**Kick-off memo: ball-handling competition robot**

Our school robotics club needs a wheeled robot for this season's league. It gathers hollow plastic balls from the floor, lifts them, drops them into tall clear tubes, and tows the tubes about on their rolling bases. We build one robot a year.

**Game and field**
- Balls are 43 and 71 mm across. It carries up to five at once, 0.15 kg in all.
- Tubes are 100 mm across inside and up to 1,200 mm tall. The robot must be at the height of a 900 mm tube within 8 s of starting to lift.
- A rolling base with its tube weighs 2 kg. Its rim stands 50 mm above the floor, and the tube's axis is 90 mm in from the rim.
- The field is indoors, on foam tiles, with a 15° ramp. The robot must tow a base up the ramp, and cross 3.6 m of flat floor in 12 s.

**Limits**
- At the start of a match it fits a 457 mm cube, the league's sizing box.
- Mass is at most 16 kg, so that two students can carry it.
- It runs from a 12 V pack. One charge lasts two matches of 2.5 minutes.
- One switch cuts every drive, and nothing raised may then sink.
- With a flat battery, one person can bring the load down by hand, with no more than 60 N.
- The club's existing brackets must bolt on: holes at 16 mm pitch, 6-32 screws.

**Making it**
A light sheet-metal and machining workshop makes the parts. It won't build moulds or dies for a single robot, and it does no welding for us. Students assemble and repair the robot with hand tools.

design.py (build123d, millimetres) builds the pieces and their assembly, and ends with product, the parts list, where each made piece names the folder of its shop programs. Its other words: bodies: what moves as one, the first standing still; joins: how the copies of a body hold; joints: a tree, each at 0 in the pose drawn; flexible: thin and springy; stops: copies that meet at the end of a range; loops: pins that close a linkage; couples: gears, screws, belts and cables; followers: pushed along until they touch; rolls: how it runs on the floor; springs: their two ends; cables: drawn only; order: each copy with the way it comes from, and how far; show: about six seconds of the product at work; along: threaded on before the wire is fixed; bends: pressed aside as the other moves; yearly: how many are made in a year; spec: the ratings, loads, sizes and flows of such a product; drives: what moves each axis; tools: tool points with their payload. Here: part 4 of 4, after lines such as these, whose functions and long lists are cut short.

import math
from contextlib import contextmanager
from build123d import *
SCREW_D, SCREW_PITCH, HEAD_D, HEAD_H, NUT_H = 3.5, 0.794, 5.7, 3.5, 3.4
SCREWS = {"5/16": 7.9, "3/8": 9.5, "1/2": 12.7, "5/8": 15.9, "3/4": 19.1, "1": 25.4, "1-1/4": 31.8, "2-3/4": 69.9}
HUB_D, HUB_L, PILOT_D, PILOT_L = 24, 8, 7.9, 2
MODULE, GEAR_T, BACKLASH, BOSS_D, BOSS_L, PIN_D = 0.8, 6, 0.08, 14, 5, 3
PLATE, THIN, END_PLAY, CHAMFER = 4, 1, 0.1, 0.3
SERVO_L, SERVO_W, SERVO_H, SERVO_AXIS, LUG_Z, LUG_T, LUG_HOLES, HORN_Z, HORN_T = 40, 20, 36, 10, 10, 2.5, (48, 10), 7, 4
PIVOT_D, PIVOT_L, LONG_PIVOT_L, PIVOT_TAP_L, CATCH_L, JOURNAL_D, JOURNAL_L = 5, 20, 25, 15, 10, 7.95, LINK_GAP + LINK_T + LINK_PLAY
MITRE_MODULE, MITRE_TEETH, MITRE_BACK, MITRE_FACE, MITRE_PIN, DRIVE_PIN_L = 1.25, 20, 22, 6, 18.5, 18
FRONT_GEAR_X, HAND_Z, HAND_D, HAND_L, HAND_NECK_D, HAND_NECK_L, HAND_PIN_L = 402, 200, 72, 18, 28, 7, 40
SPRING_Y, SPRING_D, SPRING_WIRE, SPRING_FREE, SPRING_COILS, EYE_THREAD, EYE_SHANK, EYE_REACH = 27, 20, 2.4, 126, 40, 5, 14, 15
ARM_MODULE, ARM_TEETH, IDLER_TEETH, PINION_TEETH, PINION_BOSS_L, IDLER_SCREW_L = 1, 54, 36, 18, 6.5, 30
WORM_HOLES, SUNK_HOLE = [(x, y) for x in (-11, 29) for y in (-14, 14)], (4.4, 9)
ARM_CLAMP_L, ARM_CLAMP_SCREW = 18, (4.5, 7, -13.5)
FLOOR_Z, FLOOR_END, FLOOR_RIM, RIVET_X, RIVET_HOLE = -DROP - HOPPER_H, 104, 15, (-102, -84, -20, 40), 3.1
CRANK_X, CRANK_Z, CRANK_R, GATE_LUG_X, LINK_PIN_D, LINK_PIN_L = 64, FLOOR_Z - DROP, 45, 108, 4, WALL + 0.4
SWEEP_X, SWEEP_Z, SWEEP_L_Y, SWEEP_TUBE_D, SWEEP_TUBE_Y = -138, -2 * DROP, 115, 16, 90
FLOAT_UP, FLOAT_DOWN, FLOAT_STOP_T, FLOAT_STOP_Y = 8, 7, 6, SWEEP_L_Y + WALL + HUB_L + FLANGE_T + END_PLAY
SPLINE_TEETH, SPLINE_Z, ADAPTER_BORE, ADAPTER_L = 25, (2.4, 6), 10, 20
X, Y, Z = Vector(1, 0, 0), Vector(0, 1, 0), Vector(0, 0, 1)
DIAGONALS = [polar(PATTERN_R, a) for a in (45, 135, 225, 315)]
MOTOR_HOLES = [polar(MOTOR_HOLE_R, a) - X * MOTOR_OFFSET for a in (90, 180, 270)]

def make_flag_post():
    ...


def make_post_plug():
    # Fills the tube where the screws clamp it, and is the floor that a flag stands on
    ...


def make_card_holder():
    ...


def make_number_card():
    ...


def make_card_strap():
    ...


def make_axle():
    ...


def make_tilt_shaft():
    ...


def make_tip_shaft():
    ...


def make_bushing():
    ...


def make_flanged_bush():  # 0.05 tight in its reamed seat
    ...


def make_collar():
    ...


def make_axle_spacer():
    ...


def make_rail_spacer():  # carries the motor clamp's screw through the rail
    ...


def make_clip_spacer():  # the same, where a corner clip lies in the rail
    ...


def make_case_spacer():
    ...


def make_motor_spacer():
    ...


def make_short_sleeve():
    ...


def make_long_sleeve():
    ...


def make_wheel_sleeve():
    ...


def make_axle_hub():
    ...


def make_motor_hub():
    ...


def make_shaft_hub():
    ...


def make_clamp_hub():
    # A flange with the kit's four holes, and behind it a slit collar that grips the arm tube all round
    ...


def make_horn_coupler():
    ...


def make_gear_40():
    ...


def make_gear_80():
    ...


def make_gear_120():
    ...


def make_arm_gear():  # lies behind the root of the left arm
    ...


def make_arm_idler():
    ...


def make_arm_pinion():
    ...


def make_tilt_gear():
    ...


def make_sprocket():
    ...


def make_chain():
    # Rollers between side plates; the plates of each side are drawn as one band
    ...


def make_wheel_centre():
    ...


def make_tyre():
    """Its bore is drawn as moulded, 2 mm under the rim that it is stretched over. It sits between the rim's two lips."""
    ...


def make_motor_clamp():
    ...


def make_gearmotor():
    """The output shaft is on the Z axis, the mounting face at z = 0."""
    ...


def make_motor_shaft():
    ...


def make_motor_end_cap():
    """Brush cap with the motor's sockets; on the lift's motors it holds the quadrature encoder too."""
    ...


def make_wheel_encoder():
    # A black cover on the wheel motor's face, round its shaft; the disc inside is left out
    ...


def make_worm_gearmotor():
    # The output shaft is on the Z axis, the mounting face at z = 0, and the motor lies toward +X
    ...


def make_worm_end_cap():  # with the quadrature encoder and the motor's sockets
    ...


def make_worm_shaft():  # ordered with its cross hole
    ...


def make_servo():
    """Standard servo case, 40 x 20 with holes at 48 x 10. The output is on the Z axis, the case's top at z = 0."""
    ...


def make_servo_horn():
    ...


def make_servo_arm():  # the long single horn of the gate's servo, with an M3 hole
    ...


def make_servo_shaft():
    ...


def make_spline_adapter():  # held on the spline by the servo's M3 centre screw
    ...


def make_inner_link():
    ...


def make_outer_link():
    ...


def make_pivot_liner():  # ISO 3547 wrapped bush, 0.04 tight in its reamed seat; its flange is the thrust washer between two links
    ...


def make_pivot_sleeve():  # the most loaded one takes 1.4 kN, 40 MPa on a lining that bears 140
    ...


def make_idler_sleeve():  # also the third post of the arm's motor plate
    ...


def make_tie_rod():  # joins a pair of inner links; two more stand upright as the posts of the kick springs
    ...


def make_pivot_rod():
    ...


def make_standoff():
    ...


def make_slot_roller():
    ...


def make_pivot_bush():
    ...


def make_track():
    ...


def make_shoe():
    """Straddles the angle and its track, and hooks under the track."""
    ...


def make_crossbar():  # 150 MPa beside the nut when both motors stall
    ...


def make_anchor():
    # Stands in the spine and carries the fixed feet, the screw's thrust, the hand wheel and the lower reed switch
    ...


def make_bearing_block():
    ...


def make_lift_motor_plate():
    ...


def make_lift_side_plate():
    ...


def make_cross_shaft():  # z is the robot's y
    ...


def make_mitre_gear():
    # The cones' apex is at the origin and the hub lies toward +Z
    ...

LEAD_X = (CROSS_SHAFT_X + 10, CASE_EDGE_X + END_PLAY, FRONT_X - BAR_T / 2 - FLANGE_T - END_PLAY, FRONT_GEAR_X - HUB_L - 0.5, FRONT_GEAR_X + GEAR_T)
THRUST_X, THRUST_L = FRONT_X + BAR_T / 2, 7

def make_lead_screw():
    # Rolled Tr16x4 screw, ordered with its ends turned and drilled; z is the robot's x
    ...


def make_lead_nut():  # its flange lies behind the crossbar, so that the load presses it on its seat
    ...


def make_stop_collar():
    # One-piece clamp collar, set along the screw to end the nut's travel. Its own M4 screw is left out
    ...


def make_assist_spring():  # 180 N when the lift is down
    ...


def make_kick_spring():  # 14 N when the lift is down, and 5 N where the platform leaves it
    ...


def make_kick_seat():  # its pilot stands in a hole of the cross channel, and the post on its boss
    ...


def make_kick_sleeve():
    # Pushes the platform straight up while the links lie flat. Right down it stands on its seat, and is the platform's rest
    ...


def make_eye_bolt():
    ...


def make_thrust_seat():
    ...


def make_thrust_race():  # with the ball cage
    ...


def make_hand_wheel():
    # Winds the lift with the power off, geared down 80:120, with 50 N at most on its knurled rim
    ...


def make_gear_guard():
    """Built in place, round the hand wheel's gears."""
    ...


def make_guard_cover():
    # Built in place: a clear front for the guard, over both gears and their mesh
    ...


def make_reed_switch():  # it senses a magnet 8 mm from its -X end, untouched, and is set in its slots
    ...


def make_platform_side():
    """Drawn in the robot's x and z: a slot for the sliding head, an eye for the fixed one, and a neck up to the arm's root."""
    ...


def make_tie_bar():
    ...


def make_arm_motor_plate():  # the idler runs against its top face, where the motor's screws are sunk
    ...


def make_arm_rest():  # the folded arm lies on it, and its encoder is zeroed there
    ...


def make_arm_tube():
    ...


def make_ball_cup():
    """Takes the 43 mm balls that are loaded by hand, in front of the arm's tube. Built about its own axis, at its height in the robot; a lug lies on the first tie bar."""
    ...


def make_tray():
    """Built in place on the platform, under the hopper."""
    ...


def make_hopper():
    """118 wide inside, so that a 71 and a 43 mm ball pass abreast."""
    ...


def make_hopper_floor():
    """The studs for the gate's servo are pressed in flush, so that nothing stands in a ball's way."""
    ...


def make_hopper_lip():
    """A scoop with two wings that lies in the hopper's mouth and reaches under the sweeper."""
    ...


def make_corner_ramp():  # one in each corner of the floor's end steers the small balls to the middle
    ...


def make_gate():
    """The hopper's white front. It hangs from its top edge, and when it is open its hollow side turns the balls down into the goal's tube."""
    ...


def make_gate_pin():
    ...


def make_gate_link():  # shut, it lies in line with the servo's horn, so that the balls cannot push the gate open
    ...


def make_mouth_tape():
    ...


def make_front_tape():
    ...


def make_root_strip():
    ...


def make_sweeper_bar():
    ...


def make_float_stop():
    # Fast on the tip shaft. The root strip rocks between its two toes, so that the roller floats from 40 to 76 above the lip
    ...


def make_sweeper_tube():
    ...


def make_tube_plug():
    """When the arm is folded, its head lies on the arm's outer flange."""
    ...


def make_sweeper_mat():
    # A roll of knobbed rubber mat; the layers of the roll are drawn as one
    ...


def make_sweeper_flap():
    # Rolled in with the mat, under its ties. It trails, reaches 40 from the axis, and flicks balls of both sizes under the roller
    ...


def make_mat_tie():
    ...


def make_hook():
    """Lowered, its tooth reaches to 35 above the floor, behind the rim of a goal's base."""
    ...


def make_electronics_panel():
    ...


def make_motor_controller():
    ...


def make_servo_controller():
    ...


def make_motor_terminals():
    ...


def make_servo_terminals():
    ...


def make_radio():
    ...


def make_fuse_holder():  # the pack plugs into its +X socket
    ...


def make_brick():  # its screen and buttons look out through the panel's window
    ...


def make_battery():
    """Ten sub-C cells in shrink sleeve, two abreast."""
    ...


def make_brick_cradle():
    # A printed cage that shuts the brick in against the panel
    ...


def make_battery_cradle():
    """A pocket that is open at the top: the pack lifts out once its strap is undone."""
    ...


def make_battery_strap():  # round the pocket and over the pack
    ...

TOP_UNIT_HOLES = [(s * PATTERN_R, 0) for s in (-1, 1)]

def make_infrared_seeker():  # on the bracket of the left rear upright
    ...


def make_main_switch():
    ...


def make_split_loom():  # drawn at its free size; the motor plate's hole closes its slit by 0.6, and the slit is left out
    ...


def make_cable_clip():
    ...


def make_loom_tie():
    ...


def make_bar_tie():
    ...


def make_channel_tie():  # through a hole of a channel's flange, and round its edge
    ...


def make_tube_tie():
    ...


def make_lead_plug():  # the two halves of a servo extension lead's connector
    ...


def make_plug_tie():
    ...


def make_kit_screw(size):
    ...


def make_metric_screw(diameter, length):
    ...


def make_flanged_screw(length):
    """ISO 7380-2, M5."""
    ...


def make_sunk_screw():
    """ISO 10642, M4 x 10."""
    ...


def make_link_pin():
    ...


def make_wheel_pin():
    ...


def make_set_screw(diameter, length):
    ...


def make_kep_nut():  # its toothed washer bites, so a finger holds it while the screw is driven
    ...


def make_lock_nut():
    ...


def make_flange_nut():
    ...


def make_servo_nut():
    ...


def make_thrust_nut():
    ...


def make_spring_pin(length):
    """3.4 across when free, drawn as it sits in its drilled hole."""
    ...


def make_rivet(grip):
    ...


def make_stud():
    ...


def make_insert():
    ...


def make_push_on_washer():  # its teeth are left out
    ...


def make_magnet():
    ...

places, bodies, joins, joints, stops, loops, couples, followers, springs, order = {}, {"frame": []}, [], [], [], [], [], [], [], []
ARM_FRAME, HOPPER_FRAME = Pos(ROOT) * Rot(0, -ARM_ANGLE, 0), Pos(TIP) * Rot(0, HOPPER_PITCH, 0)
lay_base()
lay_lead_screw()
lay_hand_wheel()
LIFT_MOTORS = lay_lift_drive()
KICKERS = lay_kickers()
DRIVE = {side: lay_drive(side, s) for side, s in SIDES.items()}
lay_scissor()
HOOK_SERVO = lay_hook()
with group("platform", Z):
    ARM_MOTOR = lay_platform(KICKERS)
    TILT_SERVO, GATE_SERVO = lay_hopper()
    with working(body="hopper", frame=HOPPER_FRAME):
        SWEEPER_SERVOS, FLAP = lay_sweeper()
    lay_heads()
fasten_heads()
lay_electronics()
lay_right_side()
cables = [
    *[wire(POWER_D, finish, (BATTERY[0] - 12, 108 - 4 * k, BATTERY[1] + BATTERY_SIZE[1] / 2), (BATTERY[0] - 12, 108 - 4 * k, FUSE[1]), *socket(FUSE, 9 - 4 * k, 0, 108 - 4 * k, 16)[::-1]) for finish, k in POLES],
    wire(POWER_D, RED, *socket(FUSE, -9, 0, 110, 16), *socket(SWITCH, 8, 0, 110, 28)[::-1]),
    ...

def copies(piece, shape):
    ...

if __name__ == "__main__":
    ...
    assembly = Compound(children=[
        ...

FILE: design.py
        *copies("Hook", make_hook()),  # Hook
        *copies("Hopper", make_hopper()),  # Hopper
        *copies("Hopper floor", make_hopper_floor()),  # Hopper floor
        *copies("Gate", make_gate()),  # Gate
        *copies("Gate link", make_gate_link()),  # Gate link
        *copies("Hopper lip", make_hopper_lip()),  # Hopper lip
        *copies("Corner ramp", make_corner_ramp()),  # Corner ramp
        *copies("Root strip", make_root_strip()),  # Root strip
        *copies("Float stop", make_float_stop()),  # Float stop
        *copies("Sweeper bar", make_sweeper_bar()),  # Sweeper bar
        *copies("Sweeper flap", make_sweeper_flap()),  # Sweeper flap
        *copies("Gear guard", make_gear_guard()),  # Gear guard
        *copies("Guard cover", make_guard_cover()),  # Guard cover
        *copies("Inner link", make_inner_link()),  # Inner link
        *copies("Outer link", make_outer_link()),  # Outer link
        *copies("Platform side", make_platform_side()),  # Platform side
        *copies("Lift motor plate", make_lift_motor_plate()),  # Lift motor plate
        *copies("Lift side plate", make_lift_side_plate()),  # Lift side plate
        *copies("Arm motor plate", make_arm_motor_plate()),  # Arm motor plate
        *copies("Crossbar", make_crossbar()),  # Crossbar
        *copies("Anchor", make_anchor()),  # Anchor
        *copies("Bearing block", make_bearing_block()),  # Bearing block
        *copies("Motor clamp", make_motor_clamp()),  # Motor clamp
        *copies("Tie bar", make_tie_bar()),  # Tie bar
        *copies("Tie rod", make_tie_rod()),  # Tie rod
        *copies("Pivot rod", make_pivot_rod()),  # Pivot rod
        *copies("Standoff", make_standoff()),  # Standoff
        *copies("Axle hub", make_axle_hub()),  # Axle hub
        *copies("Motor hub", make_motor_hub()),  # Motor hub
        *copies("Shaft hub", make_shaft_hub()),  # Shaft hub
        *copies("Horn coupler", make_horn_coupler()),  # Horn coupler
        *copies("Gear 40", make_gear_40()),  # Gear 40
        *copies("Gear 80", make_gear_80()),  # Gear 80
        *copies("Gear 120", make_gear_120()),  # Gear 120
        *copies("Tilt gear", make_tilt_gear()),  # Tilt gear
        *copies("Sprocket", make_sprocket()),  # Sprocket
        *copies("Flag post", make_flag_post()),  # Flag post
        *copies("Sweeper tube", make_sweeper_tube()),  # Sweeper tube
        *copies("Tube plug", make_tube_plug()),  # Tube plug
        *copies("Post plug", make_post_plug()),  # Post plug
        *copies("Rail spacer", make_rail_spacer()),  # Rail spacer
        *copies("Clip spacer", make_clip_spacer()),  # Clip spacer
        *copies("Case spacer", make_case_spacer()),  # Case spacer
        *copies("Motor spacer", make_motor_spacer()),  # Motor spacer
        *copies("Short sleeve", make_short_sleeve()),  # Short sleeve
        *copies("Long sleeve", make_long_sleeve()),  # Long sleeve
        *copies("Wheel sleeve", make_wheel_sleeve()),  # Wheel sleeve
        *copies("Track", make_track()),  # Track
        *copies("Hand wheel", make_hand_wheel()),  # Hand wheel
        *copies("Axle", make_axle()),  # Axle
        *copies("Tilt shaft", make_tilt_shaft()),  # Tilt shaft
        *copies("Tip shaft", make_tip_shaft()),  # Tip shaft
        *copies("Cross shaft", make_cross_shaft()),  # Cross shaft
        *copies("Pivot sleeve", make_pivot_sleeve()),  # Pivot sleeve
        *copies("Idler sleeve", make_idler_sleeve()),  # Idler sleeve
        *copies("Arm gear", make_arm_gear()),  # Arm gear
        *copies("Arm idler", make_arm_idler()),  # Arm idler
        *copies("Arm pinion", make_arm_pinion()),  # Arm pinion
        *copies("Collar", make_collar()),  # Collar
        *copies("Assist spring", make_assist_spring()),  # Assist spring
        *copies("Kick spring", make_kick_spring()),  # Kick spring
        *copies("Kick seat", make_kick_seat()),  # Kick seat
        *copies("Kick sleeve", make_kick_sleeve()),  # Kick sleeve
        *copies("Arm rest", make_arm_rest()),  # Arm rest
        *copies("Arm tube", make_arm_tube()),  # Arm tube
        *copies("Bushing", make_bushing()),  # Bushing
        *copies("Flanged bush", make_flanged_bush()),  # Flanged bush
        *copies("Gate pin", make_gate_pin()),  # Gate pin
        *copies("Axle spacer", make_axle_spacer()),  # Axle spacer
        *copies("Slot roller", make_slot_roller()),  # Slot roller
        *copies("Pivot bush", make_pivot_bush()),  # Pivot bush
        *copies("Wheel centre", make_wheel_centre()),  # Wheel centre
        *copies("Shoe", make_shoe()),  # Shoe
        *copies("Brick cradle", make_brick_cradle()),  # Brick cradle
        *copies("Battery cradle", make_battery_cradle()),  # Battery cradle
        *copies("Ball cup", make_ball_cup()),  # Ball cup
        *copies("Tray", make_tray()),  # Tray
        *copies("Electronics panel", make_electronics_panel()),  # Electronics panel
        *copies("Card holder", make_card_holder()),  # Card holder
        *copies("Number card", make_number_card()),  # Number card
        *copies("Tyre", make_tyre()),  # Tyre
        *copies("Chain", make_chain()),  # Chain
        *copies("Sweeper mat", make_sweeper_mat()),  # Sweeper mat
        *copies("Mat tie", make_mat_tie()),  # Mat tie
        *copies("Bar tie", make_bar_tie()),  # Bar tie
        *copies("Loom tie", make_loom_tie()),  # Loom tie
        *copies("Channel tie", make_channel_tie()),  # Channel tie
        *copies("Tube tie", make_tube_tie()),  # Tube tie
        *copies("Plug tie", make_plug_tie()),  # Plug tie
        *copies("Lead plug", make_lead_plug()),  # Lead plug
        *copies("Split loom", make_split_loom()),  # Split loom
        *copies("Cable clip", make_cable_clip()),  # Cable clip
        *copies("Battery strap", make_battery_strap()),  # Battery strap
        *copies("Mouth tape", make_mouth_tape()),  # Mouth tape
        *copies("Front tape", make_front_tape()),  # Front tape
        *copies("Card strap", make_card_strap()),  # Card strap
        *copies("Gearmotor", make_gearmotor()),  # Gearmotor
        *copies("Motor shaft", make_motor_shaft()),  # Motor shaft
        *copies("Motor end cap", make_motor_end_cap()),  # Motor end cap
        *copies("Wheel encoder", make_wheel_encoder()),  # Wheel encoder
        *copies("Lift gearmotor", make_gearmotor()),  # Lift gearmotor
        *copies("Lift motor shaft", make_motor_shaft()),  # Lift motor shaft
        *copies("Lift motor end cap", make_motor_end_cap()),  # Lift motor end cap
        *copies("Arm gearmotor", make_worm_gearmotor()),  # Arm gearmotor
        *copies("Arm motor shaft", make_worm_shaft()),  # Arm motor shaft
        *copies("Arm motor end cap", make_worm_end_cap()),  # Arm motor end cap
        *copies("Servo", make_servo()),  # Servo
        *copies("Servo horn", make_servo_horn()),  # Servo horn
        *copies("Gate servo", make_servo()),  # Gate servo
        *copies("Gate servo horn", make_servo_arm()),  # Gate servo horn
        *copies("Tilt servo", make_servo()),  # Tilt servo
        *copies("Tilt servo horn", make_servo_horn()),  # Tilt servo horn
        *copies("Sweeper servo", make_servo()),  # Sweeper servo
        *copies("Servo shaft", make_servo_shaft()),  # Servo shaft
        *copies("Spline adapter", make_spline_adapter()),  # Spline adapter
        *copies("Clamp hub", make_clamp_hub()),  # Clamp hub
        *copies("Pivot liner", make_pivot_liner()),  # Pivot liner
        *copies("Lead screw", make_lead_screw()),  # Lead screw
        *copies("Lead nut", make_lead_nut()),  # Lead nut
        *copies("Stop collar", make_stop_collar()),  # Stop collar
        *copies("Thrust seat", make_thrust_seat()),  # Thrust seat
        *copies("Thrust race", make_thrust_race()),  # Thrust race
        *copies("Mitre gear", make_mitre_gear()),  # Mitre gear
        *copies("Motor controller", make_motor_controller()),  # Motor controller
        *copies("Motor terminals", make_motor_terminals()),  # Motor terminals
        *copies("Servo controller", make_servo_controller()),  # Servo controller
        *copies("Servo terminals", make_servo_terminals()),  # Servo terminals
        *copies("Brick", make_brick()),  # Brick
        *copies("Battery", make_battery()),  # Battery
        *copies("Radio", make_radio()),  # Radio
        *copies("Fuse holder", make_fuse_holder()),  # Fuse holder
        *copies("Main switch", make_main_switch()),  # Main switch
        *copies("Infrared seeker", make_infrared_seeker()),  # Infrared seeker
        *copies("Reed switch", make_reed_switch()),  # Reed switch
        *copies("Magnet", make_magnet()),  # Magnet
        *copies("Screw 8", make_kit_screw("5/16")),  # Screw 8
        *copies("Screw 10", make_kit_screw("3/8")),  # Screw 10
        *copies("Screw 13", make_kit_screw("1/2")),  # Screw 13
        *copies("Screw 16", make_kit_screw("5/8")),  # Screw 16
        *copies("Screw 19", make_kit_screw("3/4")),  # Screw 19
        *copies("Screw 25", make_kit_screw("1")),  # Screw 25
        *copies("Screw 32", make_kit_screw("1-1/4")),  # Screw 32
        *copies("Screw 70", make_kit_screw("2-3/4")),  # Screw 70
        *copies("Kep nut", make_kep_nut()),  # Kep nut
        *copies("Pivot screw", make_flanged_screw(PIVOT_L)),  # Pivot screw
        *copies("Long pivot screw", make_flanged_screw(LONG_PIVOT_L)),  # Long pivot screw
        *copies("Idler screw", make_flanged_screw(IDLER_SCREW_L)),  # Idler screw
        *copies("Catch screw", make_flanged_screw(CATCH_L)),  # Catch screw
        *copies("Link pin", make_link_pin()),  # Link pin
        *copies("Eye bolt", make_eye_bolt()),  # Eye bolt
        *copies("Wheel pin", make_wheel_pin()),  # Wheel pin
        *copies("Screw M3x8", make_metric_screw(3, 8)),  # Screw M3x8
        *copies("Screw M3x10", make_metric_screw(3, 10)),  # Screw M3x10
        *copies("Screw M4x10", make_sunk_screw()),  # Screw M4x10
        *copies("Screw M4x12", make_metric_screw(4, 12)),  # Screw M4x12
        *copies("Screw M4x16", make_metric_screw(4, 16)),  # Screw M4x16
        *copies("Set screw M3x5", make_set_screw(3, 5)),  # Set screw M3x5
        *copies("Set screw M4x4", make_set_screw(4, 4)),  # Set screw M4x4
        *copies("Set screw M4x6", make_set_screw(4, 6)),  # Set screw M4x6
        *copies("Set screw M4x8", make_set_screw(4, 8)),  # Set screw M4x8
        *copies("Servo nut", make_servo_nut()),  # Servo nut
        *copies("Lock nut", make_lock_nut()),  # Lock nut
        *copies("Flange nut", make_flange_nut()),  # Flange nut
        *copies("Thrust nut", make_thrust_nut()),  # Thrust nut
        *copies("Plug pin", make_spring_pin(SWEEP_TUBE_D)),  # Plug pin
        *copies("Pinion pin", make_spring_pin(BOSS_D)),  # Pinion pin
        *copies("Drive pin", make_spring_pin(DRIVE_PIN_L)),  # Drive pin
        *copies("Short rivet", make_rivet(2 * THIN)),  # Short rivet
        *copies("Long rivet", make_rivet(3 * THIN)),  # Long rivet
        *copies("Stud", make_stud()),  # Stud
        *copies("Insert", make_insert()),  # Insert
        *copies("Push-on washer", make_push_on_washer()),  # Push-on washer
    ])


def made(material, finish, *names):
    return {name: {"folder": name.lower().replace(" ", "_"), "material": material, "finish": finish} for name in names}


def bought(name, finish, material, grams=None, threads=None):
    return {"bought": name, "finish": finish, "material": material} | ({"grams": grams} if grams else {}) | ({"threads": threads} if threads else {})


def thread(d, pitch, start, end, male=False):
    return {"male": male, "d": d, "pitch": pitch, "from": list(start), "to": list(end)}


SHEET, BAR, LINK_PLATE = "aluminium 5052-H32", "aluminium 6061-T6", "aluminium 7075-T6"
STEEL, SHAFT_STEEL, GEAR_STEEL = "free-cutting steel 11SMnPb30", "steel C45", "alloy steel 42CrMo4"
GEARMOTOR = "DC gear motor 12 V 52:1, 150 rpm, 2.2 N m and 5 A at stall"
LIFT_GEARMOTOR = "DC gear motor 12 V 30:1, 330 rpm, 1.37 N m and 5.5 A at stall, with encoder"
ARM_GEARMOTOR = "self-locking worm gear motor 12 V 200:1, 40 rpm, 6.9 N m and 6.5 A at stall, with encoder"
SERVO, LEVER_SERVO = "servo 6 V 0.6 N m 1.2 A with metal horn", "servo 6 V 0.6 N m 1.2 A with 45 mm metal horn"
STRONG_SERVO = "five-turn metal-geared servo 6 V 2.1 N m 50 rpm 2.5 A with metal horn"
SWEEPER_SERVO = "continuous-rotation servo 6 V 0.46 N m 230 rpm 2.5 A"
LEAD_SCREW, THRUST = "lead screw Tr16x4 with bronze flange nut", "thrust ball bearing F8-19M"
MOTOR_DRIVER, SERVO_DRIVER = "motor controller 12 V, 2 x 10 A, with encoder inputs", "servo controller 12 V to 6 V 10 A, 6 channels"
MOTOR_THREADS = [thread(3, 0.5, p, p - Z * 6) for p in MOTOR_HOLES]
HORN_THREADS = [thread(SCREW_D, SCREW_PITCH, p + Z * HORN_Z, p + Z * (HORN_Z - HORN_T)) for p in DIAGONALS]
CLAMP_THREADS = [*[thread(SCREW_D, SCREW_PITCH, p, p - Z * HUB_L) for p in DIAGONALS], thread(4, 0.7, (-0.5, *ARM_CLAMP_SCREW[1:]), (-9, *ARM_CLAMP_SCREW[1:]))]

# Set screws, and screws that end in a tapped hole, go in with medium threadlocker; it is not listed as a join
product = {
    "name": "Six-wheeled competition robot with scissor lift and ball hopper",
    "yearly": 1,
    "pieces": {
        **made(SHEET, "aluminium", "Rail", "Upright", "Arm", "Cross channel", "Spine", "Short channel", "Inner angle", "Flat bracket", "Corner clip", "L bracket", "Motor saddle", "Servo mount",
               "Tilt servo plate", "Hook servo mount", "Hook", "Hopper", "Hopper floor", "Gate link", "Root strip", "Sweeper bar"),
        **made(SHEET, "grey paint", "Gear guard"),
        **made(LINK_PLATE, "aluminium", "Inner link", "Outer link"),
        **made(BAR, "aluminium", "Platform side", "Lift motor plate", "Lift side plate", "Arm motor plate", "Crossbar", "Anchor", "Bearing block", "Motor clamp", "Tie bar",
               "Tie rod", "Pivot rod", "Standoff", "Axle hub", "Motor hub", "Shaft hub", "Horn coupler", "Gear 40", "Gear 80", "Gear 120", "Tilt gear", "Sprocket", "Flag post", "Sweeper tube",
               "Tube plug", "Post plug", "Rail spacer", "Clip spacer", "Case spacer", "Motor spacer", "Short sleeve", "Long sleeve", "Wheel sleeve", "Float stop", "Kick seat"),
        **made(BAR, "black anodised aluminium", "Track", "Hand wheel"),
        **made(SHAFT_STEEL, "steel", "Axle", "Tilt shaft", "Tip shaft", "Cross shaft", "Pivot sleeve", "Idler sleeve", "Gate pin"),
        **made(GEAR_STEEL, "steel", "Arm gear", "Arm idler", "Arm pinion"),
        **made(STEEL, "steel", "Collar"),
        **made("spring steel", "steel", "Assist spring", "Kick spring"),
        **made("stainless steel 304", "stainless steel", "Arm tube"),
        **made("phosphor bronze", "bronze", "Bushing", "Flanged bush"),
        **made("acetal (POM)", "white plastic", "Axle spacer", "Slot roller", "Pivot bush", "Arm rest"),
        **made("PA12", "#c9cbcc plastic", "Wheel centre"),
        **made("PA12", "white plastic", "Shoe", "Brick cradle", "Gate", "Corner ramp", "Kick sleeve"),
        **made("PA12", "#d8433c plastic", "Battery cradle"),
        "Ball cup": made("PA12", "#e0557a plastic", "Ball cup")["Ball cup"] | {"inside": "white plastic"},
        **made("ABS", "white plastic", "Tray"),
        **made("PC", "clear", "Electronics panel", "Card holder", "Guard cover"),
        **made("PC", "white plastic", "Hopper lip"),
        **made("rubber", "#3a3c40 rubber", "Sweeper flap"),
        **made("card", "white plastic", "Number card"),  # white card with a gloss face
        "Tyre": bought("rubber tyre 102 x 27", "black rubber", "rubber"),
        "Chain": bought("plastic roller chain, 8 mm pitch, 76 links", "black plastic", "acetal (POM)"),
        "Sweeper mat": bought("knobbed foam-rubber mat, rolled", "#3a3c40 rubber", "foam", 35),
        "Mat tie": bought("cable tie 3.6 x 200", "#d7df23 plastic", "PA6"),
        "Bar tie": bought("cable tie 2.5 x 100", "#58b7e8 plastic", "PA6"),
        **{name: bought("cable tie 2.5 x 60", "#58b7e8 plastic", "PA6") for name in ("Loom tie", "Channel tie", "Tube tie", "Plug tie")},
        "Lead plug": bought("keyed three-pin plug and socket of a servo extension lead", "black plastic", "PA6"),
        "Split loom": bought("corrugated split cable sleeve 11 mm", "black plastic", "PP") | {"flexible": True},
        "Cable clip": bought("self-adhesive cable clip 17 x 11", "white plastic", "PA6"),
        "Battery strap": bought("hook-and-loop strap 16 x 400", "black plastic", "fabric"),
        "Mouth tape": bought("cloth tape 36 mm", "#f2a61c plastic", "fabric"),
        "Front tape": bought("cloth tape 36 mm wide", "#ee5a3c plastic", "fabric"),
        "Card strap": bought("cloth tape 14 mm", "black plastic", "fabric"),
        "Gearmotor": bought(GEARMOTOR, "steel", "steel", 280, MOTOR_THREADS),
        "Motor shaft": bought(GEARMOTOR, "steel", "steel", 6),
        "Motor end cap": bought(GEARMOTOR, "black plastic", "ABS", 20),
        "Wheel encoder": bought("self-adhesive optical shaft encoder 5 V, bore 6", "black plastic", "ABS", 8),
        "Lift gearmotor": bought(LIFT_GEARMOTOR, "steel", "steel", 185, MOTOR_THREADS),
        "Lift motor shaft": bought(LIFT_GEARMOTOR, "steel", "steel", 6),
        "Lift motor end cap": bought(LIFT_GEARMOTOR, "black plastic", "ABS", 14),
        "Arm gearmotor": bought(ARM_GEARMOTOR, "steel", "steel", 335, [thread(4, 0.7, (*p, 0), (*p, -8)) for p in WORM_HOLES]),
        "Arm motor shaft": bought(ARM_GEARMOTOR, "steel", "steel", 11),
        "Arm motor end cap": bought(ARM_GEARMOTOR, "black plastic", "ABS", 14),
        "Servo": bought(SERVO, "black plastic", "ABS", 42),
        "Servo horn": bought(SERVO, "aluminium", "aluminium", 6, HORN_THREADS),
        "Gate servo": bought(LEVER_SERVO, "black plastic", "ABS", 42),
        "Gate servo horn": bought(LEVER_SERVO, "aluminium", "aluminium", 7, [thread(3, 0.5, (CRANK_R, 0, HORN_Z), (CRANK_R, 0, HORN_Z - HORN_T))]),
        "Tilt servo": bought(STRONG_SERVO, "black plastic", "ABS", 58),
        "Tilt servo horn": bought(STRONG_SERVO, "aluminium", "aluminium", 6, HORN_THREADS),
        "Sweeper servo": bought(SWEEPER_SERVO, "black plastic", "ABS", 50),
        "Servo shaft": bought(SWEEPER_SERVO, "steel", "steel", 2, [thread(3, 0.5, Z * SPLINE_Z[1], Z * (SPLINE_Z[1] - 7))]),
        "Spline adapter": bought("servo shaft adapter, H25T spline to 10 mm D-shaft", "stainless steel", "steel"),
        "Clamp hub": bought("clamping hub, bore 5/16 inch, four 6-32 holes on 16 mm", "aluminium", "aluminium", None, CLAMP_THREADS),
        "Pivot liner": bought("flanged PTFE-lined wrapped bush ISO 3547 8 x 10 x 5.5", "bronze", "steel"),
        "Lead screw": bought(LEAD_SCREW, "steel", "steel", 400, [thread(8, 1.25, Z * (THRUST_X + THRUST_L), Z * LEAD_X[3], True)]),
        "Lead nut": bought(LEAD_SCREW, "bronze", "bronze", 110),
        "Stop collar": bought("clamp collar 16 x 30 x 8", "blackened steel", "steel"),
        "Thrust seat": bought(THRUST, "steel", "steel"),
        "Thrust race": bought(THRUST, "steel", "steel"),
        "Mitre gear": bought("hardened mitre gear, module 1.25, 20 teeth, bore 8, with a pin hole", "blackened steel", "steel"),
        "Motor controller": bought(MOTOR_DRIVER, "#3c3e42 plastic", "ABS", 70),
        "Motor terminals": bought(MOTOR_DRIVER, "#2a62c4 plastic", "PA6", 12),
        "Servo controller": bought(SERVO_DRIVER, "#3c3e42 plastic", "ABS", 65),
        "Servo terminals": bought(SERVO_DRIVER, "#2a62c4 plastic", "PA6", 6),
        "Brick": bought("programmable brick with its own 7.4 V pack, 4 sensor ports and USB", "#dfe3e8 plastic", "ABS", 290),
        "Battery": bought("NiMH battery pack 12 V 3 Ah", "#24408e plastic", "PVC", 600),
        "Radio": bought("Wi-Fi module 12 V 2 W", "black plastic", "ABS", 35),
        "Fuse holder": bought("blade fuse 20 A in a holder with a keyed battery socket", "black plastic", "PA6", 15),
        "Main switch": bought("rocker switch 12 V 20 A", "black plastic", "PA6", 8),
        "Infrared seeker": bought("infrared direction sensor 5 V", "#8d9096 plastic", "ABS", 18, [thread(SCREW_D, SCREW_PITCH, (*p, 0), (*p, 9)) for p in TOP_UNIT_HOLES]),
        "Reed switch": bought("reed limit switch 5 V", "black plastic", "ABS", 6),
        "Magnet": {"bought": "MAGNET 6x3"},
        **{f"Screw {length:.0f}": bought(f"socket cap screw 6-32 x {size}", "zinc steel", "steel", None, [thread(SCREW_D, SCREW_PITCH, (0, 0, 0), (0, 0, -length), True)]) for size, length in SCREWS.items()},
        "Kep nut": bought("toothed-washer nut 6-32", "zinc steel", "steel", None, [thread(SCREW_D, SCREW_PITCH, (0, 0, 0), (0, 0, NUT_H))]),
        **{name: bought(f"flanged button screw ISO 7380-2 M5 x {length}, class 10.9", "zinc steel", "steel", None, [thread(PIVOT_D, 0.8, (0, 0, 0), (0, 0, -length), True)])
           for name, length in (("Pivot screw", PIVOT_L), ("Long pivot screw", LONG_PIVOT_L), ("Idler screw", IDLER_SCREW_L), ("Catch screw", CATCH_L))},
        "Eye bolt": bought("spring anchor eye bolt M5", "zinc steel", "steel", None, [thread(EYE_THREAD, 0.8, (0, 0, 0), Z * -EYE_SHANK, True)]),
        "Wheel pin": bought("shoulder screw 8 x 40, M6", "stainless steel", "steel", None, [thread(6, 1, Z * -HAND_PIN_L, Z * (-HAND_PIN_L - 11), True)]),
        "Link pin": bought("shoulder screw 4 x 2.4, M3", "stainless steel", "steel", None, [thread(3, 0.5, Z * -LINK_PIN_L, Z * (-LINK_PIN_L - 3.5), True)]),
        **{f"Screw {size}": {"bought": f"ISO4762 {size}"} for size in ("M3x8", "M3x10", "M4x12", "M4x16")},
        "Screw M4x10": {"bought": "ISO10642 M4x10"},
        **{f"Set screw {size}": {"bought": f"ISO4026 {size}"} for size in ("M3x5", "M4x4", "M4x6", "M4x8")},
        "Servo nut": {"bought": "ISO10511 M3"},
        "Lock nut": {"bought": "ISO7040 M5"},
        "Thrust nut": {"bought": "ISO7040 M8"},
        "Flange nut": bought("all-metal lock nut with flange ISO 7044 M5", "zinc steel", "steel", None, [thread(PIVOT_D, 0.8, (0, 0, 0), (0, 0, 6.2))]),
        **{name: bought(f"spring pin ISO 8752 3 x {length}", "blackened steel", "spring steel") for name, length in (("Plug pin", SWEEP_TUBE_D), ("Pinion pin", BOSS_D), ("Drive pin", DRIVE_PIN_L))},
        "Short rivet": {"bought": "RIVET 3x2"},
        "Long rivet": {"bought": "RIVET 3x3"},
        "Stud": {"bought": "STUD M3x8"},
        "Insert": {"bought": "INSERT M3x4"},
        "Push-on washer": bought("push-on retaining clip for a 4 mm rod", "blackened steel", "spring steel"),
    },
    "bodies": bodies,
    "joins": joins,
    "joints": joints,
    "stops": stops,
    "loops": loops,
    "couples": couples,
    "followers": followers,
    "springs": springs,
    "bends": [[FLAP, "Hopper-1"], [FLAP, "Mouth tape-1"]],
    "rolls": {"along": [1, 0, 0], "wheels": [wheel for _, wheels in DRIVE.values() for wheel in wheels]},
    # Rated is about 40% of stall and speed is free running, both after the gearing. Without power the lead screw holds the lift, and the worm holds the arm.
    "drives": [
        *[{"joint": f"{side} front wheel", "by": pair, "rated": 1.7, "peak": 4.3, "speed": 450} for side, (pair, _) in DRIVE.items()],  # 0.4 m/s
        # Loaded, with a friction of 0.08 in the liners, the lift needs 500 N to start and 1250 N at most, where it leaves the kickers.
        {"joint": "lift", "by": LIFT_MOTORS[:2], "rated": 1250, "peak": 3100, "speed": 11},
        {"joint": "arm", "by": ARM_MOTOR, "rated": 7.5, "peak": 19, "speed": 80},
        {"joint": "hopper", "by": TILT_SERVO, "rated": 1.6, "peak": 4, "speed": 150, "with": "arm"},  # the chain keeps the hopper level while the servo stands still
        {"joint": "sweeper", "by": SWEEPER_SERVOS[:2], "rated": 0.36, "peak": 0.9, "speed": 1380},
        {"joint": "gate crank", "by": GATE_SERVO, "rated": 0.24, "peak": 0.6, "speed": 300},
        {"joint": "hook", "by": HOOK_SERVO, "rated": 0.24, "peak": 0.6, "speed": 300},
    ],
    "tools": [{"on": "Hopper-1", "at": list((HOPPER_FRAME * Pos(0, 0, FLOOR_Z + 36)).position), "payload_kg": 0.15}],
    "cables": cables,
    "order": order,
    "show": [
        {"move": {"arm": 110, "hopper": -110, "right sweeper bar": FLOAT_DOWN, "roll": -150}, "seconds": 1.5},
        {"move": {"arm": 207.8, "hopper": -190.4}, "seconds": 1.3},  # the lip skims the floor, and the roller floats on the balls that it draws in
        {"move": {"sweeper": -1080, "roll": -300}, "seconds": 1, "steady": True},
        {"move": {"arm": 136, "hopper": -136, "hook": 90}, "seconds": 1},
        {"move": {"lift": 45}, "seconds": 4.2},  # the height of the 900 mm goal
        {"move": {"hopper": -157.5, "gate crank": 160}, "seconds": 0.8},
    ],
    "spec": {"grams": 14500, "volts": 12},
}
